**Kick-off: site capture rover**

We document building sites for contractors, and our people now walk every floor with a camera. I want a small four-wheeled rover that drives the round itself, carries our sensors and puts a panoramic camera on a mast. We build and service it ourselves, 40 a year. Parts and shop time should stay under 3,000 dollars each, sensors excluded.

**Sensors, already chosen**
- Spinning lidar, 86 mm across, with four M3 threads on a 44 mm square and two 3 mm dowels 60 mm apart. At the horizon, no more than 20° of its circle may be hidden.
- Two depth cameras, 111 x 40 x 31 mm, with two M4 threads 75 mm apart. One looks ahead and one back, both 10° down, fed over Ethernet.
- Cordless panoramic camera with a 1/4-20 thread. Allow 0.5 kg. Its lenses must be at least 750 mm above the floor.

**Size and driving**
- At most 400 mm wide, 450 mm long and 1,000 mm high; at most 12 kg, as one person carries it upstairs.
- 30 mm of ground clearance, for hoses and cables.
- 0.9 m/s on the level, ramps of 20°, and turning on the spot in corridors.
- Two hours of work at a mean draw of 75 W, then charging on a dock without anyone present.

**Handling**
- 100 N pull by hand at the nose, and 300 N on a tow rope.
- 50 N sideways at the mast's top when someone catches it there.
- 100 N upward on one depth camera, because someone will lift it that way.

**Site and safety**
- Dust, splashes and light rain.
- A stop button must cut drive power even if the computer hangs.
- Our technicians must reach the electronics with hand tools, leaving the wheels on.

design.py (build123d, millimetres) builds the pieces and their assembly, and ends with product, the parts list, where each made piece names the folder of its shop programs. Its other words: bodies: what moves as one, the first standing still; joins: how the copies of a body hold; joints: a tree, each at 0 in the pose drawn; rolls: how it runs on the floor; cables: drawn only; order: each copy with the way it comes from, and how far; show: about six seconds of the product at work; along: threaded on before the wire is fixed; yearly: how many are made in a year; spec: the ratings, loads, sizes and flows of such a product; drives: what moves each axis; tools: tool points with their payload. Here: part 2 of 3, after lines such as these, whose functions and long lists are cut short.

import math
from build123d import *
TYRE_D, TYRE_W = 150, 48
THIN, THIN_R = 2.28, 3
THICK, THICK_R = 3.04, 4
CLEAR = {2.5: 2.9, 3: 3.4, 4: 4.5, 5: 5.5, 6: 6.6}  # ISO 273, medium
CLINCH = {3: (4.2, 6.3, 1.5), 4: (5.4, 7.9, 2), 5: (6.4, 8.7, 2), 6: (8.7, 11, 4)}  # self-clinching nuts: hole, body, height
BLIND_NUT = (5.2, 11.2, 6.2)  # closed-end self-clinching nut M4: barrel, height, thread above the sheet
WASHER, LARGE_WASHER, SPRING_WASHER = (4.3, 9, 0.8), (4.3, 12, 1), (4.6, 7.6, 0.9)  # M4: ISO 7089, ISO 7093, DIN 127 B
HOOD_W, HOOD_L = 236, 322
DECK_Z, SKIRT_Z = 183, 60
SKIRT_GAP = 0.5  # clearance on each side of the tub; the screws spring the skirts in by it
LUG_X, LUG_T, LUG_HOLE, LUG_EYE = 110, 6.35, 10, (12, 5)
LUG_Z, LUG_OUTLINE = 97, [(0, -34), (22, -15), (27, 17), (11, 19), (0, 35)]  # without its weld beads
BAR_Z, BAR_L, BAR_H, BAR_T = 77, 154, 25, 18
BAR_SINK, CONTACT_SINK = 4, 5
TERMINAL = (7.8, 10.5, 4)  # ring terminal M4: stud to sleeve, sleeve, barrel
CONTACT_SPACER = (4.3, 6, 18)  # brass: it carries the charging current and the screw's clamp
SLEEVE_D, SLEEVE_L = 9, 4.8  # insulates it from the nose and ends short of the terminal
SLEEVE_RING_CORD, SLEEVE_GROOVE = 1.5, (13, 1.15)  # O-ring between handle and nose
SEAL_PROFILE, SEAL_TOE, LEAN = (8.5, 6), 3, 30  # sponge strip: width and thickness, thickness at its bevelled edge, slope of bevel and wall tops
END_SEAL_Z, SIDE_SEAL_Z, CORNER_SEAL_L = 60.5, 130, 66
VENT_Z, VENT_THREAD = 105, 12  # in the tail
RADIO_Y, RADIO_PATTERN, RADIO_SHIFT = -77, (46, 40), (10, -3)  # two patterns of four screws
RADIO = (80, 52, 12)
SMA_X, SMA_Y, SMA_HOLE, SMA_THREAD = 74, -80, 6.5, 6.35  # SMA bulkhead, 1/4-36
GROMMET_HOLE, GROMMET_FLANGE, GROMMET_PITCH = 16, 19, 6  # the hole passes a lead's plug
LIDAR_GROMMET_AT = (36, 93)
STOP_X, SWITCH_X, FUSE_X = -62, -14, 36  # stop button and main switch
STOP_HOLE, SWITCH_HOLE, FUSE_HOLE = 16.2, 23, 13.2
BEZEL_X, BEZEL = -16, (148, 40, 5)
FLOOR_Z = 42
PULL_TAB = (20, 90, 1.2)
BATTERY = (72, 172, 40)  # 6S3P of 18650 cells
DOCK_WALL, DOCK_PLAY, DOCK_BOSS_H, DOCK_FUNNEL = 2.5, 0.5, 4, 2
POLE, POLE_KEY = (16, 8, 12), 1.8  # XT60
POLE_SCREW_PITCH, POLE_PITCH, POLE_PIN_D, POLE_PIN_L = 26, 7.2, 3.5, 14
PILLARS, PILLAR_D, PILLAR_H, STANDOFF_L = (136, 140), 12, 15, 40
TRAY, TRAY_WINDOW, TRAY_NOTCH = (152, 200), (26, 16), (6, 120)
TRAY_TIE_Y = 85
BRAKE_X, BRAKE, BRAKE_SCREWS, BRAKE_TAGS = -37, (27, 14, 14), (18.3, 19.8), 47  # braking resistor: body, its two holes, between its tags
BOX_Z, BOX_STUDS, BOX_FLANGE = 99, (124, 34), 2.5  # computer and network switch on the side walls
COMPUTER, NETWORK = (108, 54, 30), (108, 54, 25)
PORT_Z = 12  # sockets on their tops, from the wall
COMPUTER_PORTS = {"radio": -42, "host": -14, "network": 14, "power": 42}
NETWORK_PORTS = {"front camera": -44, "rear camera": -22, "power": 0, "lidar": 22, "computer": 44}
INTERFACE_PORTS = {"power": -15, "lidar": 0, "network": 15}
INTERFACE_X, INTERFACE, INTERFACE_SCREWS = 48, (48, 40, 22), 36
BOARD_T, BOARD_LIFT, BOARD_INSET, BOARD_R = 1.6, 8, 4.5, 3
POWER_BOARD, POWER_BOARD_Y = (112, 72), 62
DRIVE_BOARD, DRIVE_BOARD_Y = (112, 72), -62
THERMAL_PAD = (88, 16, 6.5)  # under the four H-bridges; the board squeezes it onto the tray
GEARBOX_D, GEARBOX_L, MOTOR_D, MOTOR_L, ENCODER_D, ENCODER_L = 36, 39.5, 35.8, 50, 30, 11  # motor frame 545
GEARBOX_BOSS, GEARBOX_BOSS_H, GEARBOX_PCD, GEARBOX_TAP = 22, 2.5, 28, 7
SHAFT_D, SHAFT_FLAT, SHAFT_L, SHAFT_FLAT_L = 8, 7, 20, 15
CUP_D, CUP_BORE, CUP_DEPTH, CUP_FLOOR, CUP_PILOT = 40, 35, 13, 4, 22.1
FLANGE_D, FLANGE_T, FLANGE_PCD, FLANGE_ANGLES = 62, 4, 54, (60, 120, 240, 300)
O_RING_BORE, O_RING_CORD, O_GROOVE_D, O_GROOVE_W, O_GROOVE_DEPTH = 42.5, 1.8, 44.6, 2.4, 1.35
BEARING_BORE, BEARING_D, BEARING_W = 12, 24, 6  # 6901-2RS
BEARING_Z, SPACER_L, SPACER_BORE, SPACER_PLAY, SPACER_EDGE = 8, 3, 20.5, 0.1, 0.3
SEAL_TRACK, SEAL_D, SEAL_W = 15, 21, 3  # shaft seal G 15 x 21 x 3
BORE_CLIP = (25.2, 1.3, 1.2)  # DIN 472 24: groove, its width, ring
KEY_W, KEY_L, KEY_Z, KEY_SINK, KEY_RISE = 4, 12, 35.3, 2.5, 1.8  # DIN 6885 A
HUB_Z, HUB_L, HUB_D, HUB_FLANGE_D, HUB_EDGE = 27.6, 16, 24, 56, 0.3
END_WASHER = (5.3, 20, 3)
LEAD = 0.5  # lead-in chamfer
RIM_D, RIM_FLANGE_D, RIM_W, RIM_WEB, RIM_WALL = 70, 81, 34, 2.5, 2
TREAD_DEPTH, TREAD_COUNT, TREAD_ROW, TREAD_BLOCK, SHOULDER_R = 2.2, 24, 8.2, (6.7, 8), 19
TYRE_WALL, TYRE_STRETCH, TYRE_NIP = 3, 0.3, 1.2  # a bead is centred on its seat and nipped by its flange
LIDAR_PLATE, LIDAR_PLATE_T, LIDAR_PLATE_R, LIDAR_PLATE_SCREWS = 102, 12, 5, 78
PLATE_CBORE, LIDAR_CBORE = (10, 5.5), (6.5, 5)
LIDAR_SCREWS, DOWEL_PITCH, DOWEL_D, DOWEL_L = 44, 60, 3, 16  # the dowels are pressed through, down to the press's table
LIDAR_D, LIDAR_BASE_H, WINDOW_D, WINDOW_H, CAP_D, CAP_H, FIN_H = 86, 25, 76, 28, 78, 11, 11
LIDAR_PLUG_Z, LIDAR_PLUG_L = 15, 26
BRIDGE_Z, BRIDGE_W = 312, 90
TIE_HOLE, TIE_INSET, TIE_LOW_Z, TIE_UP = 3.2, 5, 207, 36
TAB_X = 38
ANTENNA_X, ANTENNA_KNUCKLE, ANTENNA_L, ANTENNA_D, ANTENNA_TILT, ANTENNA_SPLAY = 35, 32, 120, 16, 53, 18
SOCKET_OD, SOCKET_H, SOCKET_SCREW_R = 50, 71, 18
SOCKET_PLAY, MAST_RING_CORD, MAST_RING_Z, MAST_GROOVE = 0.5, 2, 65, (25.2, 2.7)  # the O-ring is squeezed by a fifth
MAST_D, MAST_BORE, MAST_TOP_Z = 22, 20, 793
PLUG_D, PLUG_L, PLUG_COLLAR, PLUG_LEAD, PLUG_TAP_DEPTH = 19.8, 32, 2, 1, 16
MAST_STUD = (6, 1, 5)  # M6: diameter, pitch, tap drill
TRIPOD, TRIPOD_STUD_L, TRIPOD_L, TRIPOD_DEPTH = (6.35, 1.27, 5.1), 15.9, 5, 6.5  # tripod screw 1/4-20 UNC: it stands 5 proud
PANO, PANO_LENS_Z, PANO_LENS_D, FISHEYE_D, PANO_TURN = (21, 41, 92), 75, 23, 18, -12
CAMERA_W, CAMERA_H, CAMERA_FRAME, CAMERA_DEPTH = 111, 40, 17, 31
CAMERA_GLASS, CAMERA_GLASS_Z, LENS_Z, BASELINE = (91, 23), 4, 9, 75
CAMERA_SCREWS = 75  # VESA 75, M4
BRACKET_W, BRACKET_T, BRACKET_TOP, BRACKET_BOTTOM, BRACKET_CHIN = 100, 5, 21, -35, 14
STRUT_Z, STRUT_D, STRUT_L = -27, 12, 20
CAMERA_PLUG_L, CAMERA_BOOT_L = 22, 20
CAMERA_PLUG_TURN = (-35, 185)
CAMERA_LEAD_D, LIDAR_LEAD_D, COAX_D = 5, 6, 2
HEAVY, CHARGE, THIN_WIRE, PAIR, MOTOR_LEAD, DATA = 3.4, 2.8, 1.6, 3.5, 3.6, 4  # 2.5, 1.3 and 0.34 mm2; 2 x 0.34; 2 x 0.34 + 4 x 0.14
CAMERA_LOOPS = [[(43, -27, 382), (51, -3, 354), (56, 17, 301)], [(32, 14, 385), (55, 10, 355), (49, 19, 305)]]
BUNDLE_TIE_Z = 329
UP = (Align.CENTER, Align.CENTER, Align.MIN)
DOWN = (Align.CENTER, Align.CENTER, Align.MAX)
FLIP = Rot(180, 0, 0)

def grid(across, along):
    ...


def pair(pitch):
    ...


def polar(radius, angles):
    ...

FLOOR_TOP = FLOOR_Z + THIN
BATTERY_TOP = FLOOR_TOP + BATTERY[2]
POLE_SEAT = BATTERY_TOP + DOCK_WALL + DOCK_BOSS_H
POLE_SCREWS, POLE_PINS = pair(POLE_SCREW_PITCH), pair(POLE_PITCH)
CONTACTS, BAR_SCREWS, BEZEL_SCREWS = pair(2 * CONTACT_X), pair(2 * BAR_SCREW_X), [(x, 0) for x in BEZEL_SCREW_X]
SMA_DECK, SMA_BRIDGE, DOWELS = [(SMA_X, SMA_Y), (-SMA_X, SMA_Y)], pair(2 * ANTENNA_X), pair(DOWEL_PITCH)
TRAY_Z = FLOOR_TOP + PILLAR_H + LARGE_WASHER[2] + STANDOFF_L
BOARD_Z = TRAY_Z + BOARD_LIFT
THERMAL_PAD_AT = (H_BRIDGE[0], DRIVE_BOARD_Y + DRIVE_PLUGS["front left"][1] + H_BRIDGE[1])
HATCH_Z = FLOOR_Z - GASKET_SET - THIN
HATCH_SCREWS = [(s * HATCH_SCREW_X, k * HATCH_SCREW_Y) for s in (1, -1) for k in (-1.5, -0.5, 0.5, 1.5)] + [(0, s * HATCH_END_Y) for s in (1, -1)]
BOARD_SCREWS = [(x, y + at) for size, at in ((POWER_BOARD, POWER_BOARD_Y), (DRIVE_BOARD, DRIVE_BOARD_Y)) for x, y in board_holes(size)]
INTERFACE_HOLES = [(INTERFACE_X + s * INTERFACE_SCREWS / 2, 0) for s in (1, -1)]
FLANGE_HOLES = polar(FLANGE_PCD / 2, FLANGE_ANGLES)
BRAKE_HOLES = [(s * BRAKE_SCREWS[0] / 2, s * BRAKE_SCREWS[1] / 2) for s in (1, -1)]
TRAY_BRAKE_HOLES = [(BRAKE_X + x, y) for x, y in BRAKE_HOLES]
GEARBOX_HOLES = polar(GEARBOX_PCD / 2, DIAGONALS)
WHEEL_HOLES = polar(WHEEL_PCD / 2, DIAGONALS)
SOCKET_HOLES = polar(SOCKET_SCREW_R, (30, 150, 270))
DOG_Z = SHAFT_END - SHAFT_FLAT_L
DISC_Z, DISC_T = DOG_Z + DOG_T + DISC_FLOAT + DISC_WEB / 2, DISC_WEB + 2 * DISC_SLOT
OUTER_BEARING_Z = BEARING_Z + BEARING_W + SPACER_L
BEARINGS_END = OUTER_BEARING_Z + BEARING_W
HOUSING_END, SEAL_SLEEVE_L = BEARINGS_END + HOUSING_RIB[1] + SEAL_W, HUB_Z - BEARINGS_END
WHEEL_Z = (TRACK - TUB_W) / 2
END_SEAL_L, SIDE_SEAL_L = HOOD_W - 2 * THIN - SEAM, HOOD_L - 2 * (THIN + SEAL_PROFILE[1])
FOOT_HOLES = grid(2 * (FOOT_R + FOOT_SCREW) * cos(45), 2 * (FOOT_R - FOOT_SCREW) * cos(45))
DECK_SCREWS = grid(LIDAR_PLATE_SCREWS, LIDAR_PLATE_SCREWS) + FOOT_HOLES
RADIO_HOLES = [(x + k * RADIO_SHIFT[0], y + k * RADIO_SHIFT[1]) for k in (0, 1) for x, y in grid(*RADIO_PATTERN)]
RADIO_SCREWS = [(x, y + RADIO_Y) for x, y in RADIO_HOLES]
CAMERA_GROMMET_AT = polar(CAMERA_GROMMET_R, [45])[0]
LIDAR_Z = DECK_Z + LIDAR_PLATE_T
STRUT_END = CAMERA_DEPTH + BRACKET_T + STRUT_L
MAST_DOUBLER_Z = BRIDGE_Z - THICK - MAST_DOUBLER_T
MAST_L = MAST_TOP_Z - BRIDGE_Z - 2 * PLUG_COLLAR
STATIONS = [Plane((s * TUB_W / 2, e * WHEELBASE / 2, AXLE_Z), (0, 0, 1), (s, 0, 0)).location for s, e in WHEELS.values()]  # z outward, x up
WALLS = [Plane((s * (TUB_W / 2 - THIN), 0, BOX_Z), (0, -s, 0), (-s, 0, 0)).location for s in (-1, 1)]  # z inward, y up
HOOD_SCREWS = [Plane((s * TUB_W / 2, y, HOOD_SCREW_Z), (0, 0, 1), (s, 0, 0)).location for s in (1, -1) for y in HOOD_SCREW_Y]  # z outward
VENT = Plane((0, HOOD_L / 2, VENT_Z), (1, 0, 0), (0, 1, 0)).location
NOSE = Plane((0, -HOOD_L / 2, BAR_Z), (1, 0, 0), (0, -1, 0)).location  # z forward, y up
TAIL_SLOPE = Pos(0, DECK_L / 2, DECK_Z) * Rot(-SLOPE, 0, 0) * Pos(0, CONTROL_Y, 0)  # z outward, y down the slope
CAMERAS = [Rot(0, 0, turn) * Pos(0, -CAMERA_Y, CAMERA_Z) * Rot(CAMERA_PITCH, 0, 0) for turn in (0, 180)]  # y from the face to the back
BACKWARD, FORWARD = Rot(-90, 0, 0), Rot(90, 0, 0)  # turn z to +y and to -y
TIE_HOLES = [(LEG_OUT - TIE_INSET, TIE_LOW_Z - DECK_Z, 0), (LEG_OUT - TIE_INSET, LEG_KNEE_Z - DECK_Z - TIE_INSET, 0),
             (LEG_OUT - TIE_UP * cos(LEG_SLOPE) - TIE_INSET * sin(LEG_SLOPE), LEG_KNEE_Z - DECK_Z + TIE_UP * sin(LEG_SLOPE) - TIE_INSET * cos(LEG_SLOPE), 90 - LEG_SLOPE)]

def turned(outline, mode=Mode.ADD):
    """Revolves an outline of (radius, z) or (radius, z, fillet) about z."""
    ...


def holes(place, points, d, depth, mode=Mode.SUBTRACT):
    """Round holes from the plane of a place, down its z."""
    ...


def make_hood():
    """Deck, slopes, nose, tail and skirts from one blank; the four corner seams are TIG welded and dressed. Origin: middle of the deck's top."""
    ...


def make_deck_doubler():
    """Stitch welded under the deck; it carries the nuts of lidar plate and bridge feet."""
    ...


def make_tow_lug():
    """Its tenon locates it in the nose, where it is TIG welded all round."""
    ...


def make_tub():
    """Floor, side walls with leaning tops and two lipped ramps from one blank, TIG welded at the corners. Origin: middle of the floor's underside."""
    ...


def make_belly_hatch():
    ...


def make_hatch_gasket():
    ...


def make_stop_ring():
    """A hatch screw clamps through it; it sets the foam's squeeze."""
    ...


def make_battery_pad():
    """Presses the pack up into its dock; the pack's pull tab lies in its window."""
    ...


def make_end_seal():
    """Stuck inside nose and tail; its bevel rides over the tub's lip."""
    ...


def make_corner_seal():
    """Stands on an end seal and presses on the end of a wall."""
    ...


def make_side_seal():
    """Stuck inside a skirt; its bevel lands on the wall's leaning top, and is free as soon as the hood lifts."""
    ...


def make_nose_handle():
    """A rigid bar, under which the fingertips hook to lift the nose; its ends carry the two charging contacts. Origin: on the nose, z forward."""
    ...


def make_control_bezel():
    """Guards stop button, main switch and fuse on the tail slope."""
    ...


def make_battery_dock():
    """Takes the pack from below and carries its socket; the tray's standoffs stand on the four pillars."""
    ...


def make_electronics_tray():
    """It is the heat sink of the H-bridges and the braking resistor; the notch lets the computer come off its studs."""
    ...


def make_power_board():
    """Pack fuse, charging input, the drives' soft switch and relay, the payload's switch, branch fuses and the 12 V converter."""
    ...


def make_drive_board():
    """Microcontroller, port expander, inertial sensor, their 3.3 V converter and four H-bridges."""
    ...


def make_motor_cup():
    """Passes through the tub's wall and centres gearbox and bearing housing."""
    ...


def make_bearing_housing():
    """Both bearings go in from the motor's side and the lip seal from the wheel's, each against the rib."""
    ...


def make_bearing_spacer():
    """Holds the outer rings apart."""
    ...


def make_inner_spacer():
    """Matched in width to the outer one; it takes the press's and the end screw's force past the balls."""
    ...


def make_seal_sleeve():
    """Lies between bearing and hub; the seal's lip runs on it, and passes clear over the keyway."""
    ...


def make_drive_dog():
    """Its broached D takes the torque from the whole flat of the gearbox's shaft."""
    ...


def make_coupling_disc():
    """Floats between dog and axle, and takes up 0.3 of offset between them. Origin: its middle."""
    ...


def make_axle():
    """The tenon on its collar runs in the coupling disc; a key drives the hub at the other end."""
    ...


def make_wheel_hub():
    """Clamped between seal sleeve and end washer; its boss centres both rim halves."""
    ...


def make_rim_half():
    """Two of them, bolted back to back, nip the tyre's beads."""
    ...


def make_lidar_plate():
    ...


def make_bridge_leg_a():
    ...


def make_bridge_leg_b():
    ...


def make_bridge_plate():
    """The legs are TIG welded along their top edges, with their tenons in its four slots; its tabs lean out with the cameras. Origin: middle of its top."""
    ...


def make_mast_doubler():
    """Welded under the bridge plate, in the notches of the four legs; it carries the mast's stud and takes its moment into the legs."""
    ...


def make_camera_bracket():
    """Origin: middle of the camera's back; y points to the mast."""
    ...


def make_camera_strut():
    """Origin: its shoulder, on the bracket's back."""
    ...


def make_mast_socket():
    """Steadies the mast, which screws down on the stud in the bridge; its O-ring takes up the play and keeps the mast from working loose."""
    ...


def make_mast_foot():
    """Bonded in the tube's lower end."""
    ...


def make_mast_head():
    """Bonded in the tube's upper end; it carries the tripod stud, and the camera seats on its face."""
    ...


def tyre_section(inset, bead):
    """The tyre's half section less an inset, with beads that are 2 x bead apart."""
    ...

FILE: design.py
def make_tyre():
    """Three rows of diamonds between two rows of shoulder blocks."""
    wide, long = TREAD_BLOCK
    bead, root = RIM_W / 2 + TYRE_NIP, TYRE_D / 2 - SHOULDER_R + 5
    with BuildPart() as blocks:
        for turn, rows in ((0, [0]), (180 / TREAD_COUNT, [TREAD_ROW, -TREAD_ROW])):
            with BuildSketch(Plane(Rot(0, 0, turn) * Plane.YZ.offset(root).location)):
                with Locations(*[(0, row) for row in rows]):
                    Polygon((long, 0), (0, wide), (-long, 0), (0, -wide), align=None)
                if not turn:
                    Polygon((0, 2 * TREAD_ROW - wide), (long - 1, 2 * TREAD_ROW - 1), (long - 2, TYRE_W / 2 + 1), (2 - long, TYRE_W / 2 + 1), (1 - long, 2 * TREAD_ROW - 1), align=None)
                    mirror(about=Plane.XZ)
            extrude(amount=SHOULDER_R)
        revolve(tyre_section(0, bead), Axis.Z, mode=Mode.INTERSECT)
        revolve(tyre_section(TREAD_DEPTH + TYRE_WALL / 2, bead - TYRE_WALL), Axis.Z, mode=Mode.SUBTRACT)
    with BuildPart() as tyre:
        revolve(tyre_section(TREAD_DEPTH, bead), Axis.Z)
        revolve(tyre_section(TREAD_DEPTH + TYRE_WALL, bead - 2 * TYRE_WALL), Axis.Z, mode=Mode.SUBTRACT)
        add([blocks.part.rotate(Axis.Z, (k + 0.25) * 360 / TREAD_COUNT, transform=True) for k in range(TREAD_COUNT)])
    return tyre.part


def make_tyre_fill():
    with BuildPart() as fill:
        revolve(tyre_section(TREAD_DEPTH + TYRE_WALL, RIM_W / 2 + TYRE_NIP - 2 * TYRE_WALL), Axis.Z)
    return fill.part


def make_gearbox():
    """Origin: its front face."""
    with BuildPart() as gearbox:
        Cylinder(GEARBOX_D / 2, GEARBOX_L, align=DOWN)
        chamfer(gearbox.edges().filter_by(GeomType.CIRCLE), 0.4)
        Cylinder(GEARBOX_BOSS / 2, GEARBOX_BOSS_H, align=UP)
        holes(Location(), GEARBOX_HOLES, 3, GEARBOX_TAP)
        Cylinder(SHAFT_D / 2 + 0.1, 2 * GEARBOX_TAP, mode=Mode.SUBTRACT)
    return gearbox.part


def make_motor():
    with BuildPart() as motor:
        Cylinder(MOTOR_D / 2, MOTOR_L, align=DOWN)
        fillet(motor.edges().group_by(Axis.Z)[0], 1)
        with Locations((0, 0, 9 - MOTOR_L)):
            with PolarLocations(MOTOR_D / 2, 4, 45):
                Box(3, 8, 4, mode=Mode.SUBTRACT)  # vents at the brushes
    return motor.part


def make_encoder():
    """With the six-way keyed socket for motor and encoder."""
    with BuildPart() as encoder:
        Cylinder(ENCODER_D / 2, ENCODER_L, align=DOWN)
        fillet(encoder.edges().group_by(Axis.Z)[0], 1)
        with Locations((ENCODER_D / 2 - 2, 0, -ENCODER_L / 2)):
            Box(9, 16, 6)
    return encoder.part


def make_gearbox_shaft():
    with BuildPart() as shaft:
        turned([(0, -GEARBOX_TAP), (SHAFT_D / 2, -GEARBOX_TAP), (SHAFT_D / 2, SHAFT_L - 0.4), (SHAFT_D / 2 - 0.4, SHAFT_L), (0, SHAFT_L)])
        with Locations((SHAFT_FLAT, 0, SHAFT_L)):
            Box(SHAFT_D, SHAFT_D, SHAFT_FLAT_L, align=DOWN, mode=Mode.SUBTRACT)
    return shaft.part


def make_bearing_inner():
    with BuildPart() as ring:
        Cylinder(7.9, BEARING_W, align=UP)
        Cylinder(BEARING_BORE / 2, BEARING_W, align=UP, mode=Mode.SUBTRACT)
        chamfer(ring.edges().filter_by(GeomType.CIRCLE).group_by(SortBy.RADIUS)[0], 0.3)
    return ring.part


def make_bearing_outer():
    r, w = BEARING_D / 2, BEARING_W
    with BuildPart() as ring:
        turned([(8, 0.2), (10.2, 0.2), (10.2, 0), (r - 0.3, 0), (r, 0.3), (r, w - 0.3), (r - 0.3, w), (10.2, w), (10.2, w - 0.2), (8, w - 0.2)])
    return ring.part


def make_lip_seal():
    """The air side lies on z = 0."""
    r, h, w = SEAL_TRACK / 2, (SEAL_D - SEAL_TRACK) / 2, SEAL_W
    ring = [(0.93, 0), (1, 0.1), (1, 0.9), (0.93, 1), (0.76, 1), (0.72, 0.95), (0.72, 0.28)]
    lips = [(0.3, 0.28), (0.25, 0.42), (0.3, 0.56), (0.4, 0.66), (0.36, 0.88), (0.23, 0.95), (0, 0.72), (0.205, 0.28), (0.2, 0.18), (0, 0.1), (0, 0.04), (0.22, 0)]
    with BuildPart() as seal:
        turned([(r + a * h, b * w) for a, b in ring] + [(r + a * w, b * w) for a, b in lips])
    return seal.part


def make_bore_circlip():
    outer = BORE_CLIP[0] / 2
    with BuildPart() as clip:
        with BuildSketch():
            Circle(outer)
            with Locations((0, -0.5)):
                Circle(outer - 2.1, mode=Mode.SUBTRACT)
            with Locations(*polar(outer - 2.3, (244, 296))):
                Circle(2.1)
                Circle(1, mode=Mode.SUBTRACT)
            Rectangle(5.2, 2 * outer, align=(Align.CENTER, Align.MAX), mode=Mode.SUBTRACT)
        extrude(amount=BORE_CLIP[2])
    return clip.part


def make_key():
    with BuildPart() as key:
        with BuildSketch():
            SlotOverall(KEY_L, KEY_W)
        extrude(amount=KEY_W)
        chamfer(key.edges().group_by(Axis.Z)[0] + key.edges().group_by(Axis.Z)[-1], 0.2)
    return key.part


def make_o_ring(bore, cord):
    with BuildPart() as ring:
        Torus((bore + cord) / 2, cord / 2)
    return ring.part


def make_lidar_base():
    r = LIDAR_D / 2
    with BuildPart() as rib:
        with BuildSketch(Plane.XZ):
            Polygon((r - 6, 0), (r, 0), (r, LIDAR_BASE_H - 11), (r - 3.6, LIDAR_BASE_H - 1), (r - 6, LIDAR_BASE_H - 1), align=None)
        extrude(amount=1.4, both=True)
    with BuildPart() as base:
        turned([(0, 0), (r - 4, 0), (r - 4, LIDAR_BASE_H, 0.6), (0, LIDAR_BASE_H)])
        with PolarLocations(0, 32):
            add(rib.part)
        holes(Pos(0, r + 1, LIDAR_PLUG_Z) * BACKWARD, [(0, 0)], 18, 8, Mode.ADD)  # bayonet socket
        holes(Pos(0, 0, LIDAR_BASE_H), [(0, 0)], 12.1, 10)  # the turret's bearing
        holes(FLIP, grid(LIDAR_SCREWS, LIDAR_SCREWS), 3, 7)
        holes(FLIP, DOWELS, DOWEL_D + 0.1, DOWEL_L - LIDAR_PLATE_T + 1)
    return base.part


def make_lidar_window():
    with BuildPart() as window:
        Cylinder(WINDOW_D / 2, WINDOW_H, align=UP)
        Cylinder(WINDOW_D / 2 - 2, WINDOW_H, align=UP, mode=Mode.SUBTRACT)
    return window.part


def make_lidar_cap():
    r = CAP_D / 2
    with BuildPart() as cap:
        turned([(0, 0), (r, 0, 0.6), (r, CAP_H), (14, CAP_H + 3), (14, CAP_H + FIN_H), (0, CAP_H + FIN_H)])
        with BuildSketch(Plane.XY.offset(CAP_H - 1)):
            with PolarLocations((r - 0.3 + 13) / 2, 24):
                Rectangle(r - 0.3 - 13, 2.4)
        extrude(amount=FIN_H + 1)
    return cap.part


def make_lidar_turret():
    """Emitter and receiver lenses side by side."""
    with BuildPart() as turret:
        turned([(0, -10), (6, -10), (6, 1), (33, 1), (33, WINDOW_H - 1), (0, WINDOW_H - 1)])
        holes(Pos(0, -34, WINDOW_H / 2) * FORWARD, [(11, 0), (-11, 0)], 20, 12)
    return turret.part


def make_lidar_plug():
    with BuildPart() as plug:
        turned([(0, 0), (10, 0), (10, 12, 1), (8.5, 13), (8.5, LIDAR_PLUG_L - 6), (5, LIDAR_PLUG_L), (0, LIDAR_PLUG_L)])
    return plug.part


def make_depth_camera():
    """Origin: middle of the face; y runs to the back."""
    rear_w = BRACKET_W - 2
    with BuildPart() as camera:
        with BuildSketch(Plane.XZ):
            RectangleRounded(CAMERA_W, CAMERA_H, 7)
        extrude(amount=-CAMERA_FRAME)
        chamfer(camera.edges().group_by(Axis.Y)[0], 1.5)
        with BuildSketch(Plane.XZ.offset(-CAMERA_FRAME)):
            RectangleRounded(rear_w, CAMERA_H - 1, 4)
        extrude(amount=CAMERA_FRAME - CAMERA_DEPTH)
        with BuildSketch(Plane.XZ.offset(-CAMERA_FRAME - 1)):
            with GridLocations(5, CAMERA_H, 18, 2):
                Rectangle(2.6, 10)
        extrude(amount=CAMERA_FRAME + 1 - CAMERA_DEPTH, mode=Mode.SUBTRACT)  # cooling fins
        with BuildSketch(Plane.XZ):
            with Locations((0, CAMERA_GLASS_Z)):
                RectangleRounded(*CAMERA_GLASS, 2.5)
        extrude(amount=-2, mode=Mode.SUBTRACT)
        holes(Pos(0, CAMERA_FRAME, 0) * BACKWARD, grid(CAMERA_W - 7, CAMERA_H - 12), 4, 2)  # case screws
        back = Pos(0, CAMERA_DEPTH, 0) * BACKWARD
        holes(back, [(s * CAMERA_SCREWS / 2, -LENS_Z) for s in (1, -1)], 4, 7)
        holes(back * Pos(0, 0, 8), [(0, 0)], 12, 8, Mode.ADD)  # M12 X-coded socket
    return camera.part


def make_camera_glass():
    with BuildPart() as glass:
        with BuildSketch(Plane.XZ.offset(-0.5)):
            with Locations((0, CAMERA_GLASS_Z)):
                RectangleRounded(*CAMERA_GLASS, 2.5)
            with Locations((0, LENS_Z)):
                with GridLocations(BASELINE / 2, 0, 3, 1):
                    Circle(4, mode=Mode.SUBTRACT)
        extrude(amount=-1.5)
        with BuildSketch(Plane.XZ.offset(-0.5)):
            with Locations((22, LENS_Z - 1)):
                RectangleRounded(14, 9, 3)  # projector
        extrude(amount=-0.7, mode=Mode.SUBTRACT)
    return glass.part


def make_camera_lens():
    with BuildPart() as lens:
        turned([(0, 0), (4, 0), (4, 1.4), (2.8, 1.4), (2.4, 0.9), (0, 1.3)])
    return lens.part


def make_camera_plug_nut():
    with BuildPart() as nut:
        Cylinder(7.5, 12, align=UP)
        chamfer(nut.edges().filter_by(GeomType.CIRCLE), 0.6)
        Cylinder(6, 7, align=UP, mode=Mode.SUBTRACT)
    return nut.part


def make_camera_plug():
    """Angled M12 plug; the lead leaves along x."""
    with BuildPart() as plug:
        with Locations((0, 0, 12)):
            Cylinder(7, CAMERA_PLUG_L - 5, align=UP)
        fillet(plug.edges().group_by(Axis.Z)[-1], 3)
        with Locations(Pos(0, 0, CAMERA_PLUG_L - 1) * Rot(0, 90, 0)):
            Cone(5.5, 4, CAMERA_BOOT_L, align=UP)
    return plug.part


def make_panoramic_camera():
    """A fisheye looks out of each broad side. Origin: its tripod socket."""
    with BuildPart() as camera:
        with BuildSketch(Plane.YZ):
            with Locations((0, PANO[2] / 2)):
                RectangleRounded(*PANO[1:], 10)
        extrude(amount=PANO[0] / 2, both=True)
        fillet(camera.edges().group_by(Axis.X)[0] + camera.edges().group_by(Axis.X)[-1], 5)
        for turn in (90, -90):
            bezel = Pos(0, 0, PANO_LENS_Z) * Rot(0, turn, 0) * Pos(0, 0, PANO[0] / 2 + 1)
            holes(bezel, [(0, 0)], PANO_LENS_D, 2, Mode.ADD)
            holes(bezel, [(0, 0)], FISHEYE_D, 2)
        with BuildSketch(Plane.YZ.offset(PANO[0] / 2)):
            with Locations((0, 20)):
                SlotOverall(7, 2.5)  # status lamp
        extrude(amount=-0.5, mode=Mode.SUBTRACT)
        holes(FLIP, [(0, 0)], TRIPOD[0], TRIPOD_DEPTH)
    return camera.part


def make_fisheye():
    r = FISHEYE_D / 2
    with BuildPart() as lens:
        with BuildSketch(Plane.XZ):
            with BuildLine():
                Polyline((0, 2.5), (0, -2), (r, -2), (r, 0))
                TangentArc((0, 2.5), (r, 0), tangent=(1, 0))
            make_face()
        revolve(axis=Axis.Z)
    return lens.part


def make_mast_tube():
    with BuildPart() as tube:
        Cylinder(MAST_D / 2, MAST_L, align=UP)
        Cylinder(MAST_BORE / 2, MAST_L, align=UP, mode=Mode.SUBTRACT)
    return tube.part


def make_antenna():
    """Its knuckle clicks in at this angle. Origin: on the bridge plate."""
    with BuildPart() as rod:
        turned([(0, 0), (4.5, 0), (6.5, 8), (ANTENNA_D / 2 - 0.5, 22), (ANTENNA_D / 2, ANTENNA_L, 7), (0, ANTENNA_L)])
    with BuildPart() as antenna:
        turned([(SMA_THREAD / 2, 3), (5, 3), (5, 10), (4.2, ANTENNA_KNUCKLE), (0, ANTENNA_KNUCKLE), (0, 8.5), (SMA_THREAD / 2, 8.5)])
        with Locations((0, 0, ANTENNA_KNUCKLE)):
            Cylinder(5.5, 10.5, rotation=(0, 90, 0))
            with Locations(Rot(-ANTENNA_TILT, 0, 0)):
                add(rod.part)
    return antenna.part


def hexagon(flats, z, height, bore=0):
    with BuildSketch(Plane.XY.offset(z)) as plan:
        RegularPolygon(flats / 2, 6, major_radius=False)
        if bore:
            Circle(bore / 2, mode=Mode.SUBTRACT)
    extrude(plan.sketch, amount=height)


def make_sma_socket():
    """Origin: the back of its panel."""
    with BuildPart() as socket:
        Cylinder(SMA_THREAD / 2, 11, align=UP)
        hexagon(8, -2, 2)
        Cylinder(2, 10, align=DOWN)
    return socket.part


def make_sma_nut():
    with BuildPart() as nut:
        hexagon(8, 0, 1.8, SMA_THREAD)
    return nut.part


def make_sma_plug():
    with BuildPart() as plug:
        hexagon(8, 0, 8)
        Cylinder(SMA_THREAD / 2, 5, align=UP, mode=Mode.SUBTRACT)
    return plug.part


def make_sma_boot():
    with BuildPart() as boot:
        Cone(2.2, 1.6, 18, align=UP)
    return boot.part


def make_grommet(bores, d):
    """It is opened at its slit, closed on the leads and pushed in from outside; its barb springs out behind the deck."""
    r, flange = GROMMET_HOLE / 2, GROMMET_FLANGE / 2
    with BuildPart() as grommet:  # drawn closed on the leads, without the slit
        turned([(0, 2), (0, -THIN - 3), (r - 0.5, -THIN - 3), (r + 0.8, -THIN - 0.6), (r + 0.8, -THIN), (r, -THIN), (r, 0), (flange, 0), (flange, 2, 0.8)])
        holes(Pos(0, 0, 2), bores, d, THIN + 5)
    return grommet.part


def make_cable_tie(bundle, wide, sheet=THICK):
    """Drawn tight through a hole in a leg or the tray, round leads that stand off its edge by bundle. Origin: in the hole, x toward the leads."""
    start, end, band = 1.05, TIE_INSET + bundle, 0.8
    with BuildPart() as tie:
        with BuildSketch():
            for off, mode in ((band, Mode.ADD), (0, Mode.SUBTRACT)):
                leg, leads = sheet / 2 + off, wide / 2 + off
                half = [(start - off, leg), (TIE_INSET - 1.5 - off, leg), (TIE_INSET + 0.5 - off, leads), (end - 1 + off / 2, leads), (end + off, leads - 1 - off / 2)]
                Polygon(*[(x, -y) for x, y in half], *reversed(half), align=None, mode=mode)
        extrude(amount=1.2, both=True)
        with Locations((TIE_INSET + bundle / 2 - 0.5, wide / 2 + band + 1.2, 0)):
            Box(3.6, 3, 4)
    return tie.part


def make_bundle_tie(apart):
    """Holds the two camera leads together where they meet."""
    with BuildPart() as tie:
        with BuildSketch():
            SlotCenterToCenter(apart, CAMERA_LEAD_D + 2)
            SlotCenterToCenter(apart, CAMERA_LEAD_D + 0.4, mode=Mode.SUBTRACT)
        extrude(amount=1.2, both=True)
        with Locations((0, CAMERA_LEAD_D / 2 + 2.2, 0)):
            Box(3.6, 3, 4)
    return tie.part


def make_battery():
    """A cased pack with its protection board and thermistor."""
    with BuildPart() as pack:
        with BuildSketch():
            RectangleRounded(*BATTERY[:2], 4)
        extrude(amount=BATTERY[2])
        chamfer(pack.edges().group_by(Axis.Z)[-1], 1)
    return pack.part


def make_battery_tab():
    """Webbing, stuck to the pack's underside over half its length; the pack is pulled out by it."""
    with BuildPart() as tab:
        with BuildSketch():
            RectangleRounded(*PULL_TAB[:2], 2)
        extrude(amount=-PULL_TAB[2])
    return tab.part


def keyed_pole(play, height, mode=Mode.ADD):
    """An XT60's section: two cut corners let it in one way only."""
    with BuildSketch() as section:
        Rectangle(POLE[0] + play, POLE[1] + play)
        chamfer(section.vertices().group_by(Axis.X)[0], POLE_KEY)
    extrude(section.sketch, amount=height, mode=mode)


def make_battery_plug():
    with BuildPart() as plug:
        keyed_pole(0, POLE[2])
        chamfer(plug.edges().group_by(Axis.Z)[-1], LEAD)
        holes(Pos(0, 0, POLE[2]), POLE_PINS, POLE_PIN_D, 7)
    return plug.part


def make_battery_socket():
    with BuildPart() as socket:
        with BuildSketch():
            RectangleRounded(POLE_SCREW_PITCH + 8, POLE[1] + 6, 3)
        extrude(amount=2)
        Box(POLE[0] + 3, POLE[1] + 3, 9, align=UP)
        keyed_pole(0.1, POLE[2] - DOCK_WALL - DOCK_BOSS_H + 0.5, Mode.SUBTRACT)
        holes(Pos(0, 0, 9), POLE_PINS, POLE_PIN_D, 9)
        holes(Pos(0, 0, 2), POLE_SCREWS, CLEAR[3], 2)
    return socket.part


def wall_box(size, ports, fins):
    """A flanged case whose base gives its heat to the tub's wall; the sockets face up."""
    with BuildPart() as box:
        with BuildSketch():
            RectangleRounded(BOX_STUDS[0] + 12, size[1], 4)
            with Locations(*grid(*BOX_STUDS)):
                Circle(CLEAR[4] / 2, mode=Mode.SUBTRACT)
        extrude(amount=BOX_FLANGE)
        Box(*size, align=UP)
        if fins:
            with Locations((0, 0, size[2])):
                with GridLocations(size[0] / (fins + 1), 0, fins, 1):
                    Box(4, size[1], 5, align=DOWN, mode=Mode.SUBTRACT)
        with Locations(*[(x, size[1] / 2, PORT_Z) for x in ports]):
            Box(12, 4, 9, mode=Mode.SUBTRACT)
    return box.part


def make_computer():
    return wall_box(COMPUTER, COMPUTER_PORTS.values(), 13)


def make_network_switch():
    return wall_box(NETWORK, NETWORK_PORTS.values(), 0)


def make_lidar_interface():
    with BuildPart() as box:
        with BuildSketch():
            RectangleRounded(*INTERFACE[:2], 3)
        extrude(amount=INTERFACE[2])
        holes(FLIP, pair(INTERFACE_SCREWS), 3, 6)
        with Locations(*[(x, 0, INTERFACE[2]) for x in INTERFACE_PORTS.values()]):
            Box(9, 12, 4, mode=Mode.SUBTRACT)
    return box.part


def make_brake_resistor():
    """Wire-wound, in a finned case with two feet and a tag at each end."""
    with BuildPart() as resistor:
        Box(*BRAKE, align=UP)
        with Locations((0, 0, BRAKE[2])):
            with GridLocations(0, BRAKE[1] / 4, 1, 3):
                Box(BRAKE[0], 1.5, 2, align=DOWN, mode=Mode.SUBTRACT)
        with BuildSketch():
            with Locations(*BRAKE_HOLES):
                RectangleRounded(8, 8, 1)
                Circle(1.6, mode=Mode.SUBTRACT)
        extrude(amount=2)
        with Locations((0, 0, BRAKE[2] / 2)):
            Box(BRAKE_TAGS + 3, 4, 1)
    return resistor.part


def make_thermal_pad():
    """Leads the H-bridges' heat from the drive board's underside into the tray, and insulates the two."""
    with BuildPart() as pad:
        Box(*THERMAL_PAD, align=UP)
    return pad.part


def make_vent():
    """Its membrane lets the hull breathe and keeps water out."""
    with BuildPart() as vent:
        hexagon(17, 0, 3)
        turned([(0, -8), (VENT_THREAD / 2, -8), (VENT_THREAD / 2, 3), (8, 3), (8, 6, 1.5), (0, 6)])
    return vent.part


def make_radio():
    """Origin: its top, against the deck."""
    with BuildPart() as radio:
        with BuildSketch():
            RectangleRounded(*RADIO[:2], 3)
        extrude(amount=-RADIO[2])
        holes(Location(), RADIO_HOLES, 2.5, 6)
        with Locations((0, 0, -RADIO[2])):
            Box(9, 4, 4, mode=Mode.SUBTRACT)  # USB-C
    return radio.part


def make_stop_button():
    with BuildPart() as body:
        turned([(0, 5), (10, 5, 1.2), (10, 0), (8, 0), (8, -9.5), (0, -9.5)])
    return body.part


def make_stop_head():
    with BuildPart() as head:
        turned([(0, 5), (6.5, 5), (6.5, 13), (15, 13, 1.5), (15, 27, 7), (0, 27)])
    return head.part


def make_stop_contacts():
    with BuildPart() as contacts:
        with BuildSketch(Plane.XY.offset(-9.5)):
            RectangleRounded(20, 20, 2)
        extrude(amount=-18.5)
        with Locations(*[(x, y, -28) for x, y in grid(8.8, 13)]):
            Box(2.8, 0.5, 6, align=DOWN)
    return contacts.part


def make_ring_nut(d):
    with BuildPart() as nut:
        with BuildSketch():
            Circle(d / 2 + 2)
            with PolarLocations(d / 2 + 2, 12):
                Circle(1, mode=Mode.SUBTRACT)
            Circle(d / 2, mode=Mode.SUBTRACT)
        extrude(amount=-4)
    return nut.part


def make_main_switch():
    r = SWITCH_HOLE / 2 - 0.15
    with BuildPart() as switch:
        turned([(0, 2.2), (13, 2.2, 1), (13, 0), (r, 0), (r, -17), (0, -17)])
        with BuildSketch(Plane.XZ):
            Polygon((r - 1, -THIN), (r + 0.8, -THIN), (r - 0.4, -16), (r - 1, -16), align=None)
            mirror(about=Plane.YZ)
        extrude(amount=2.5, both=True)  # sprung wings
        with Locations(Pos(0, 0, -1) * Rot(10, 0, 0)):
            Cylinder(9.5, 5, align=UP)  # rocker
        with Locations((3.5, 0, -17), (-3.5, 0, -17)):
            Box(0.8, 6.3, 8, align=DOWN)
    return switch.part


def make_fuse_holder():
    with BuildPart() as holder:
        turned([(0, 19), (8, 19, 3), (9, 4), (9, 0), (6.5, 0), (6.5, -10), (5.5, -10), (5.5, -26), (0, -26)])
        with Locations((3, 0, -26), (-3, 0, -26)):
            Box(0.8, 6.3, 7, align=DOWN)
    return holder.part


def make_ring_terminal():
    neck, _, barrel = TERMINAL
    with BuildPart() as terminal:
        with BuildSketch():
            Circle(4.25)
            Rectangle(neck - 0.2, 0.85 * barrel, align=(Align.MIN, Align.CENTER))
            Circle(2.15, mode=Mode.SUBTRACT)
        extrude(amount=0.8)
        with BuildSketch(Plane.YZ.offset(neck - 0.8)):
            with Locations((0, barrel / 2)):
                Circle(barrel / 2)
                Circle(barrel / 2 - 0.8, mode=Mode.SUBTRACT)
        extrude(amount=4.8)
    return terminal.part


def make_terminal_sleeve():
    neck, length, barrel = TERMINAL
    with BuildPart() as sleeve:
        with BuildSketch(Plane.YZ.offset(neck)):
            with Locations((0, barrel / 2)):
                Circle(2.45)
                Circle(barrel / 2 + 0.03, mode=Mode.SUBTRACT)
        extrude(amount=length)
    return sleeve.part


def make_tray_standoff():
    with BuildPart() as standoff:
        Cylinder(4.13, STANDOFF_L, align=UP)
        chamfer(standoff.edges().filter_by(GeomType.CIRCLE), 0.56)
        with BuildSketch():
            RegularPolygon(3.5, 6, major_radius=False, rotation=30)
        extrude(amount=STANDOFF_L, mode=Mode.INTERSECT)
        holes(Pos(0, 0, STANDOFF_L), [(0, 0)], 4, 10)
        holes(FLIP, [(0, 0)], 4, 10)
    return standoff.part


# Standard fasteners

CAP_HEAD = {3: (5.5, 2.5), 4: (7, 3), 5: (8.5, 4)}  # ISO 4762: head, key
BUTTON_HEAD = {2.5: (4.7, 1.4, 1.5), 3: (5.7, 1.65, 2), 4: (7.6, 2.2, 2.5), 5: (9.5, 2.75, 3), 6: (10.5, 3.3, 4)}  # ISO 7380: head, height, key
NUT = {4: (7, 3.2, 5), 5: (8, 4.7, 6.2)}  # ISO 10511: flats, hexagon, height


def shank(d, length):
    return [(0, -length), (0.38 * d, -length), (d / 2, 0.12 * d - length), (d / 2, 0)]


def key_socket(flats, top, depth):
    with BuildSketch(Plane.XY.offset(top)) as plan:
        RegularPolygon(flats / 2, 6, major_radius=False)
    extrude(plan.sketch, amount=-depth, mode=Mode.SUBTRACT)


def make_cap_screw(d, length):
    head, key = CAP_HEAD[d]
    with BuildPart() as screw:
        turned(shank(d, length) + [(head / 2, 0), (head / 2, 0.9 * d), (head / 2 - 0.1 * d, d), (0, d)])
        key_socket(key, d, 0.55 * d)
    return screw.part


def make_button_screw(d, length):
    head, height, key = BUTTON_HEAD[d]
    with BuildPart() as screw:
        with BuildSketch(Plane.XZ):
            with BuildLine():
                Polyline((0.62 * key, height), (0, height), *shank(d, length), (head / 2, 0), (head / 2, 0.15 * height))
                RadiusArc((head / 2, 0.15 * height), (0.62 * key, height), -0.6 * head)
            make_face()
        revolve(axis=Axis.Z)
        key_socket(key, height, 0.6 * height)
    return screw.part


def make_set_screw(d, length):
    with BuildPart() as screw:
        turned(shank(d, length) + [(0, 0)])
        key_socket(d / 2, 0, 2)
    return screw.part


def make_lock_nut(d):
    flats, height, over_all = NUT[d]
    with BuildPart() as nut:
        hexagon(flats, 0, height, d)
        turned([(d / 2, height), (0.47 * flats, height), (0.4 * flats, over_all), (d / 2, over_all)])
    return nut.part


def make_dome_nut():
    with BuildPart() as nut:
        hexagon(7, 0, 3.2)
        turned([(0, 3.2), (3.3, 3.2), (3.3, 8, 3.1), (0, 8)])
        Cylinder(2, 5.5, align=UP, mode=Mode.SUBTRACT)
    return nut.part


def make_clinch_nut(d):  # without knurl and undercut
    hole, body, height = CLINCH[d]
    with BuildPart() as nut:
        turned([(d / 2, -0.9), (hole / 2, -0.9), (hole / 2, 0), (body / 2, 0), (body / 2, height), (d / 2, height)])
    return nut.part


def make_blind_nut():  # without knurl and undercut
    (hole, body, collar), (barrel, height, thread_end) = CLINCH[4], BLIND_NUT
    with BuildPart() as nut:
        turned([(2, -0.9), (hole / 2, -0.9), (hole / 2, 0), (body / 2, 0), (body / 2, collar), (barrel / 2, collar), (barrel / 2, height, 0.5), (0, height), (0, thread_end + 2), (2, thread_end + 2)])
    return nut.part


def make_sleeve(bore, d, length):
    """Washers, clinch standoffs and heat-set inserts."""  # without split, flush head or knurl
    with BuildPart() as sleeve:
        turned([(bore / 2, 0), (d / 2, 0), (d / 2, length), (bore / 2, length)])
    return sleeve.part


def make_pin(d, length):
    """Studs, contact pins and dowels."""  # a clinch stud without its flush head
    with BuildPart() as pin:
        turned([(0, 0), (d / 2, 0), (d / 2, length - 0.1 * d), (0.4 * d, length), (0, length)])
    return pin.part


def at(points, z, turn=Location()):
    return [Pos(x, y, z) * turn for x, y in points]


def each(places, *within):
    return [place * inner for place in places for inner in within]


def placed(piece, places):
    return [place * piece for place in places]


def along(*heights):
    return each(STATIONS, *[Pos(0, 0, z) for z in heights])


def tie_places(turn, which):
    return [Rot(0, 0, turn) * Pos(TIE_HOLES[k][0], 0, DECK_Z + TIE_HOLES[k][1]) * Rot(0, -TIE_HOLES[k][2], 0) for k in which]


RADIAL = Rot(0, 90, 0)  # turns z to x
DECK_UNDER, BRIDGE_UNDER = DECK_Z - THIN, BRIDGE_Z - THICK
STOP, SWITCH, FUSE = (TAIL_SLOPE * Pos(x, 0, 0) for x in (STOP_X, SWITCH_X, FUSE_X))
TERMINALS = each([NOSE], *at(CONTACTS, BAR_T - CONTACT_SINK - CONTACT_SPACER[2], FLIP * Rot(0, 0, -90)))
CAMERA_PLUGS = [camera * Pos(0, CAMERA_DEPTH + 1, 0) * BACKWARD * Rot(0, 0, turn) for camera, turn in zip(CAMERAS, CAMERA_PLUG_TURN)]
LIDAR_PLUG = Pos(0, LIDAR_D / 2 + 1, LIDAR_Z + LIDAR_PLUG_Z) * BACKWARD
STRUTS = each(CAMERAS, *[Pos(s * TAB_X, 0, STRUT_Z) * BACKWARD for s in (1, -1)])  # z from the camera's face to the tab
STRUT_SEAT = STRUT_END - STRUT_L - BRACKET_CHIN
MAST_TOP = Pos(0, 0, MAST_TOP_Z) * Rot(0, 0, PANO_TURN)
DESCENTS = [Axis(upper, Vector(*lower) - Vector(*upper)) for _, upper, lower in CAMERA_LOOPS]
BUNDLE = [descent.intersect(Plane.XY.offset(BUNDLE_TIE_Z)) for descent in DESCENTS]  # where the two camera leads pass the free tie
BUNDLE_TIE = Plane((BUNDLE[0] + BUNDLE[1]) / 2, BUNDLE[1] - BUNDLE[0], DESCENTS[0].direction + DESCENTS[1].direction).location
ENCODER_Z = -CUP_DEPTH - GEARBOX_L - MOTOR_L
CROSSED = Rot(0, 0, 90)
ENDS = [Rot(0, 0, turn) * Pos(0, HOOD_L / 2 - THIN, END_SEAL_Z) * FORWARD for turn in (180, 0)]  # inside nose and tail: z inward, y up
CORNERS = [Pos(s * (END_SEAL_L / 2 - SEAL_PROFILE[0]), SEAL_PROFILE[0] + CORNER_SEAL_L / 2) * Rot(0, 0, -s * 90) for s in (1, -1)]

TRAY_TIES = [Pos(s * (TRAY[0] / 2 - TIE_INSET), TRAY_TIE_Y, TRAY_Z + THIN / 2) * Rot(0, 0, 90 - s * 90) * FORWARD for s in (1, -1)]

if __name__ == "__main__":
    clinch_m3, clinch_m4 = make_clinch_nut(3), make_clinch_nut(4)
    assembly = Compound(children=[
        Pos(0, 0, FLOOR_Z) * make_tub(),  # Tub-1
        Pos(0, 0, DECK_Z) * make_hood(),  # Hood-1
        Pos(0, 0, DECK_UNDER - THICK) * make_deck_doubler(),  # Deck doubler-1
        *placed(make_tow_lug(), [Plane((s * LUG_X + LUG_T / 2, -HOOD_L / 2, LUG_Z), (0, -1, 0), (-1, 0, 0)).location for s in (1, -1)]),  # Tow lug
        *placed(make_end_seal(), ENDS),  # End seal
        *placed(make_corner_seal(), each(ENDS, *CORNERS)),  # Corner seal
        *placed(make_side_seal(), [Rot(0, 0, turn) * Pos(0, HOOD_W / 2 - THIN, SIDE_SEAL_Z) * FORWARD for turn in (270, 90)]),  # Side seal
        *placed(make_blind_nut(), each(STATIONS, *at(FLANGE_HOLES, -THIN, FLIP)) + each(HOOD_SCREWS, Pos(0, 0, -THIN) * FLIP) + at(HATCH_SCREWS, FLOOR_TOP)),  # Tub nut
        *placed(make_stop_ring(), at(HATCH_SCREWS, HATCH_Z + THIN)),  # Stop ring
        *placed(make_sleeve(*WASHER), each(HOOD_SCREWS, Pos(0, 0, SKIRT_GAP + THIN))),  # Hood washer
        *placed(make_button_screw(4, 10), each(HOOD_SCREWS, Pos(0, 0, SKIRT_GAP + THIN + WASHER[2]))),  # Hood screw
        VENT * make_vent(),  # Vent-1
        VENT * Pos(0, 0, -THIN) * make_ring_nut(VENT_THREAD),  # Vent nut-1
        *placed(make_clinch_nut(5), at(DECK_SCREWS, DECK_UNDER - THICK, FLIP)),  # Deck nut
        NOSE * make_nose_handle(),  # Nose handle-1
        *placed(clinch_m4, each([NOSE], *at(BAR_SCREWS, -THIN, FLIP))),  # Handle nut
        *placed(make_button_screw(4, 20), each([NOSE], *at(BAR_SCREWS, BAR_T - BAR_SINK))),  # Handle screw
        *placed(make_dome_nut(), each([NOSE], *at(CONTACTS, BAR_T - CONTACT_SINK))),  # Charging contact
        *placed(make_sleeve(*CONTACT_SPACER), each(TERMINALS, FLIP)),  # Contact spacer
        *placed(make_o_ring(SLEEVE_D, SLEEVE_RING_CORD), each([NOSE], *at(CONTACTS, SLEEVE_GROOVE[1] / 2))),  # Contact ring
        *placed(make_ring_terminal(), TERMINALS),  # Ring terminal
        *placed(make_terminal_sleeve(), TERMINALS),  # Terminal sleeve
        *placed(make_sleeve(*WASHER), each(TERMINALS, Pos(0, 0, 0.8))),  # Terminal washer
        *placed(make_sleeve(*SPRING_WASHER), each(TERMINALS, Pos(0, 0, 0.8 + WASHER[2]))),  # Contact washer
        *placed(make_cap_screw(4, 25), each(TERMINALS, Pos(0, 0, 0.8 + WASHER[2] + SPRING_WASHER[2]))),  # Contact screw
        TAIL_SLOPE * make_control_bezel(),  # Control bezel-1
        *placed(clinch_m3, each([TAIL_SLOPE], *at(BEZEL_SCREWS, -THIN, FLIP))),  # Bezel nut
        *placed(make_button_screw(3, 8), each([TAIL_SLOPE], *at(BEZEL_SCREWS, BEZEL[2] - 2))),  # Bezel screw
        STOP * make_stop_button(),  # Stop button-1
        STOP * make_stop_head(),  # Stop head-1
        STOP * make_stop_contacts(),  # Stop contacts-1
        STOP * Pos(0, 0, -THIN) * make_ring_nut(16),  # Stop nut-1
        SWITCH * make_main_switch(),  # Main switch-1
        FUSE * make_fuse_holder(),  # Fuse holder-1
        FUSE * Pos(0, 0, -THIN) * make_ring_nut(13),  # Fuse nut-1
        Pos(*CAMERA_GROMMET_AT, DECK_Z) * Rot(0, 0, 135) * make_grommet(pair(GROMMET_PITCH), CAMERA_LEAD_D),  # Camera grommet-1
        Pos(*LIDAR_GROMMET_AT, DECK_Z) * make_grommet([(0, 0)], LIDAR_LEAD_D),  # Lidar grommet-1
        Pos(0, RADIO_Y, DECK_UNDER) * make_radio(),  # Radio-1
        *placed(make_button_screw(2.5, 6), at(RADIO_SCREWS, DECK_Z)),  # Radio screw
        *placed(make_sma_socket(), at(SMA_DECK, DECK_UNDER) + at(SMA_BRIDGE, BRIDGE_UNDER)),  # SMA socket
        *placed(make_sma_nut(), at(SMA_DECK, DECK_Z) + at(SMA_BRIDGE, BRIDGE_Z)),  # SMA nut
        *placed(make_sma_plug(), at(SMA_DECK, DECK_UNDER + 6)),  # SMA plug
        *placed(make_sma_boot(), at(SMA_DECK, DECK_UNDER + 14)),  # SMA boot

        Pos(0, 0, HATCH_Z) * make_belly_hatch(),  # Belly hatch-1
        Pos(0, 0, HATCH_Z + THIN) * make_hatch_gasket(),  # Hatch gasket-1
        Pos(0, 0, HATCH_Z + THIN) * make_battery_pad(),  # Battery pad-1
        *placed(make_button_screw(4, 10), at(HATCH_SCREWS, HATCH_Z, FLIP)),  # Hatch screw
        Pos(0, 0, FLOOR_TOP) * make_battery(),  # Battery-1
        Pos(0, 0, FLOOR_TOP) * make_battery_tab(),  # Battery tab-1
        Pos(0, 0, BATTERY_TOP) * make_battery_plug(),  # Battery plug-1
        Pos(0, 0, FLOOR_TOP) * make_battery_dock(),  # Battery dock-1
        Pos(0, 0, POLE_SEAT) * make_battery_socket(),  # Battery socket-1
        *placed(make_pin(POLE_PIN_D, POLE_PIN_L), at(POLE_PINS, POLE_SEAT + POLE_PIN_L, FLIP)),  # Socket contact
        *placed(make_sleeve(3, 4, -4), at(POLE_SCREWS, POLE_SEAT)),  # Dock insert
        *placed(make_button_screw(3, 6), at(POLE_SCREWS, POLE_SEAT + 2) + at(BOARD_SCREWS, BOARD_Z + BOARD_T) + at(INTERFACE_HOLES, TRAY_Z, FLIP)),  # Small screw
        *placed(make_pin(4, 25), at(grid(*PILLARS), FLOOR_Z)),  # Dock stud
        *placed(make_sleeve(*LARGE_WASHER), at(grid(*PILLARS), FLOOR_TOP + PILLAR_H)),  # Dock washer
        *placed(make_tray_standoff(), at(grid(*PILLARS), TRAY_Z - STANDOFF_L)),  # Tray standoff
        Pos(0, 0, TRAY_Z) * make_electronics_tray(),  # Electronics tray-1
        *placed(make_button_screw(4, 8), at(grid(*PILLARS), TRAY_Z + THIN)),  # Tray screw
        *placed(make_sleeve(3, CLINCH[3][0], BOARD_LIFT), at(BOARD_SCREWS, TRAY_Z)),  # Board standoff
        Pos(*THERMAL_PAD_AT, TRAY_Z + THIN) * make_thermal_pad(),  # Thermal pad-1
        Pos(0, POWER_BOARD_Y, BOARD_Z) * make_power_board(),  # Power board-1
        Pos(0, DRIVE_BOARD_Y, BOARD_Z) * make_drive_board(),  # Drive board-1
        Pos(INTERFACE_X, 0, TRAY_Z + THIN) * make_lidar_interface(),  # Lidar interface-1
        Pos(BRAKE_X, 0, TRAY_Z + THIN) * make_brake_resistor(),  # Brake resistor-1
        *placed(clinch_m3, at(TRAY_BRAKE_HOLES, TRAY_Z, FLIP)),  # Resistor nut
        *placed(make_cap_screw(3, 8), at(TRAY_BRAKE_HOLES, TRAY_Z + THIN + 2)),  # Resistor screw
        *placed(make_cable_tie(MOTOR_LEAD + 0.4, MOTOR_LEAD + 0.4, THIN), TRAY_TIES),  # Motor lead tie
        WALLS[0] * make_computer(),  # Computer-1
        WALLS[1] * make_network_switch(),  # Network switch-1
        *placed(make_pin(4, 12), each(WALLS, *at(grid(*BOX_STUDS), -THIN))),  # Wall stud
        *placed(make_lock_nut(4), each(WALLS, *at(grid(*BOX_STUDS), BOX_FLANGE))),  # Wall nut

        *placed(make_gearbox(), along(-CUP_DEPTH)),  # Gearbox
        *placed(make_gearbox_shaft(), each(along(-CUP_DEPTH), CROSSED)),  # Gearbox shaft
        *placed(make_motor(), along(-CUP_DEPTH - GEARBOX_L)),  # Motor
        *placed(make_encoder(), along(ENCODER_Z)),  # Encoder
        *placed(make_motor_cup(), STATIONS),  # Motor cup
        *placed(make_cap_screw(3, 10), each(STATIONS, *at(GEARBOX_HOLES, CUP_FLOOR - CUP_DEPTH))),  # Gearbox screw
        *placed(make_o_ring(O_RING_BORE, O_RING_CORD), along(O_GROOVE_DEPTH / 2)),  # O-ring
        *placed(make_bearing_housing(), STATIONS),  # Bearing housing
        *placed(make_cap_screw(4, 14), each(STATIONS, *at(FLANGE_HOLES, 2 * FLANGE_T))),  # Flange screw
        *placed(make_bearing_outer(), along(BEARING_Z, OUTER_BEARING_Z)),  # Bearing outer ring
        *placed(make_bearing_inner(), along(BEARING_Z, OUTER_BEARING_Z)),  # Bearing inner ring
        *placed(make_bearing_spacer(), along(BEARING_Z + BEARING_W)),  # Bearing spacer
        *placed(make_inner_spacer(), along(BEARING_Z + BEARING_W)),  # Inner spacer
        *placed(make_bore_circlip(), along(BEARING_Z - BORE_CLIP[2])),  # Bore circlip
        *placed(make_lip_seal(), each(along(HOUSING_END), FLIP)),  # Lip seal
        *placed(make_axle(), STATIONS),  # Axle
        *placed(make_drive_dog(), each(along(DOG_Z), CROSSED)),  # Drive dog
        *placed(make_coupling_disc(), along(DISC_Z)),  # Coupling disc
        *placed(make_seal_sleeve(), along(BEARINGS_END)),  # Seal sleeve
        *placed(make_key(), each(STATIONS, Pos(BEARING_BORE / 2 - KEY_SINK, 0, KEY_Z) * RADIAL)),  # Key
        *placed(make_wheel_hub(), along(HUB_Z)),  # Wheel hub
        *placed(make_rim_half(), each(along(WHEEL_Z), FLIP, Location())),  # Rim half
        *placed(make_tyre(), along(WHEEL_Z)),  # Tyre
        *placed(make_tyre_fill(), along(WHEEL_Z)),  # Tyre fill
        *placed(make_cap_screw(5, 25), each(STATIONS, *at(WHEEL_HOLES, HUB_Z, FLIP))),  # Wheel bolt
        *placed(make_sleeve(5.3, 10, 1), each(STATIONS, *at(WHEEL_HOLES, WHEEL_Z + RIM_WEB))),  # Wheel washer
        *placed(make_lock_nut(5), each(STATIONS, *at(WHEEL_HOLES, WHEEL_Z + RIM_WEB + 1))),  # Wheel nut
        *placed(make_sleeve(*END_WASHER), along(HUB_Z + HUB_L)),  # End washer
        *placed(make_cap_screw(5, 12), along(HUB_Z + HUB_L + END_WASHER[2])),  # End screw

        Pos(0, 0, DECK_Z) * make_lidar_plate(),  # Lidar plate-1
        *placed(make_cap_screw(5, 16), at(grid(LIDAR_PLATE_SCREWS, LIDAR_PLATE_SCREWS), LIDAR_Z - PLATE_CBORE[1])),  # Plate screw
        *placed(make_pin(DOWEL_D, DOWEL_L), at(DOWELS, DECK_Z)),  # Lidar dowel
        *placed(make_cap_screw(3, 12), at(grid(LIDAR_SCREWS, LIDAR_SCREWS), DECK_Z + LIDAR_CBORE[1], FLIP)),  # Lidar screw
        Pos(0, 0, LIDAR_Z) * make_lidar_base(),  # Lidar base-1
        Pos(0, 0, LIDAR_Z + LIDAR_BASE_H) * make_lidar_window(),  # Lidar window-1
        Pos(0, 0, LIDAR_Z + LIDAR_BASE_H) * make_lidar_turret(),  # Lidar turret-1
        Pos(0, 0, LIDAR_Z + LIDAR_BASE_H + WINDOW_H) * make_lidar_cap(),  # Lidar cap-1
        LIDAR_PLUG * make_lidar_plug(),  # Lidar plug-1

        *placed(make_bridge_leg_a(), [Pos(0, 0, DECK_Z) * Rot(0, 0, turn) for turn in (315, 135)]),  # Bridge leg A
        *placed(make_bridge_leg_b(), [Pos(0, 0, DECK_Z) * Rot(0, 0, turn) for turn in (45, 225)]),  # Bridge leg B
        *placed(make_button_screw(5, 12), at(FOOT_HOLES, DECK_Z + THICK)),  # Foot screw
        Pos(0, 0, BRIDGE_Z) * make_bridge_plate(),  # Bridge plate-1
        Pos(0, 0, MAST_DOUBLER_Z) * make_mast_doubler(),  # Mast doubler-1
        *placed(make_clinch_nut(6), at(SOCKET_HOLES, MAST_DOUBLER_Z, FLIP)),  # Socket nut
        Pos(0, 0, MAST_DOUBLER_Z) * make_pin(MAST_STUD[0], 20),  # Mast stud-1
        Pos(0, 0, BRIDGE_Z) * make_mast_socket(),  # Mast socket-1
        Pos(0, 0, BRIDGE_Z + MAST_RING_Z) * make_o_ring(MAST_D, MAST_RING_CORD),  # Mast ring-1
        *placed(make_sleeve(6.4, 12, 1.6), at(SOCKET_HOLES, BRIDGE_Z + SOCKET_H)),  # Socket washer
        *placed(make_button_screw(6, 90), at(SOCKET_HOLES, BRIDGE_Z + SOCKET_H + 1.6)),  # Socket screw
        *placed(make_antenna(), [Pos(s * ANTENNA_X, 0, BRIDGE_Z) * Rot(0, 0, -s * ANTENNA_SPLAY) for s in (1, -1)]),  # Antenna
        *placed(make_depth_camera(), CAMERAS),  # Depth camera
        *placed(make_camera_glass(), CAMERAS),  # Camera glass
        *placed(make_camera_lens(), each(CAMERAS, *[Pos(k * BASELINE / 2, 2, LENS_Z) * FORWARD for k in (-1, 0, 1)])),  # Camera lens
        *placed(make_camera_bracket(), each(CAMERAS, Pos(0, CAMERA_DEPTH, 0))),  # Camera bracket
        *placed(make_button_screw(4, 10), each(CAMERAS, *[Pos(s * CAMERA_SCREWS / 2, CAMERA_DEPTH + BRACKET_T, LENS_Z) * BACKWARD for s in (1, -1)])),  # Camera screw
        *placed(make_camera_plug_nut(), CAMERA_PLUGS),  # Camera plug nut
        *placed(make_camera_plug(), CAMERA_PLUGS),  # Camera plug
        *placed(make_camera_strut(), each(STRUTS, Pos(0, 0, STRUT_END - STRUT_L))),  # Camera strut
        *placed(clinch_m4, each(STRUTS, Pos(0, 0, STRUT_END + THICK))),  # Tab nut
        *placed(make_sleeve(*LARGE_WASHER), each(STRUTS, Pos(0, 0, STRUT_SEAT) * FLIP)),  # Strut washer
        *placed(make_cap_screw(4, 40), each(STRUTS, Pos(0, 0, STRUT_SEAT - LARGE_WASHER[2]) * FLIP)),  # Strut screw
        *placed(make_cable_tie(CAMERA_LEAD_D + 0.4, 2 * CAMERA_LEAD_D + 0.6), tie_places(45, (0, 1, 2))),  # Camera lead tie
        *placed(make_cable_tie(COAX_D + 0.4, THICK + 0.2), tie_places(315, (1, 2)) + tie_places(225, (1, 2))),  # Coax tie
        BUNDLE_TIE * make_bundle_tie((BUNDLE[1] - BUNDLE[0]).length),  # Bundle tie-1

        Pos(0, 0, BRIDGE_Z) * make_mast_foot(),  # Mast foot-1
        Pos(0, 0, BRIDGE_Z + PLUG_COLLAR) * make_mast_tube(),  # Mast tube-1
        Pos(0, 0, MAST_TOP_Z) * FLIP * make_mast_head(),  # Mast head-1
        Pos(0, 0, MAST_TOP_Z + TRIPOD_L) * make_set_screw(TRIPOD[0], TRIPOD_STUD_L),  # Tripod stud-1
        MAST_TOP * make_panoramic_camera(),  # Panoramic camera-1
        *placed(make_fisheye(), [MAST_TOP * Pos(0, 0, PANO_LENS_Z) * Rot(0, turn, 0) * Pos(0, 0, PANO[0] / 2 + 1) for turn in (90, -90)]),  # Fisheye
    ])


def made(folder, material, finish, **more):
    return {"folder": folder, "material": material, "finish": finish, **more}


def bought(name, material, finish, grams, **more):
    return {"bought": name, "material": material, "finish": finish, "grams": grams, **more}


def stainless(name):
    return {"bought": name, "finish": "stainless steel"}


def thread(male, d, pitch, start, end):
    return {"male": male, "d": d, "pitch": pitch, "from": list(start), "to": list(end)}


def tapped(points, d, pitch, start, end):
    return [thread(False, d, pitch, (x, y, start), (x, y, end)) for x, y in points]


def copies(name, count, first=1):
    return [f"{name}-{k}" for k in range(first, first + count)]


def share(name, count, k):
    """The copies of a piece that belong to unit k, which has count of them."""
    return copies(name, count, k * count + 1)
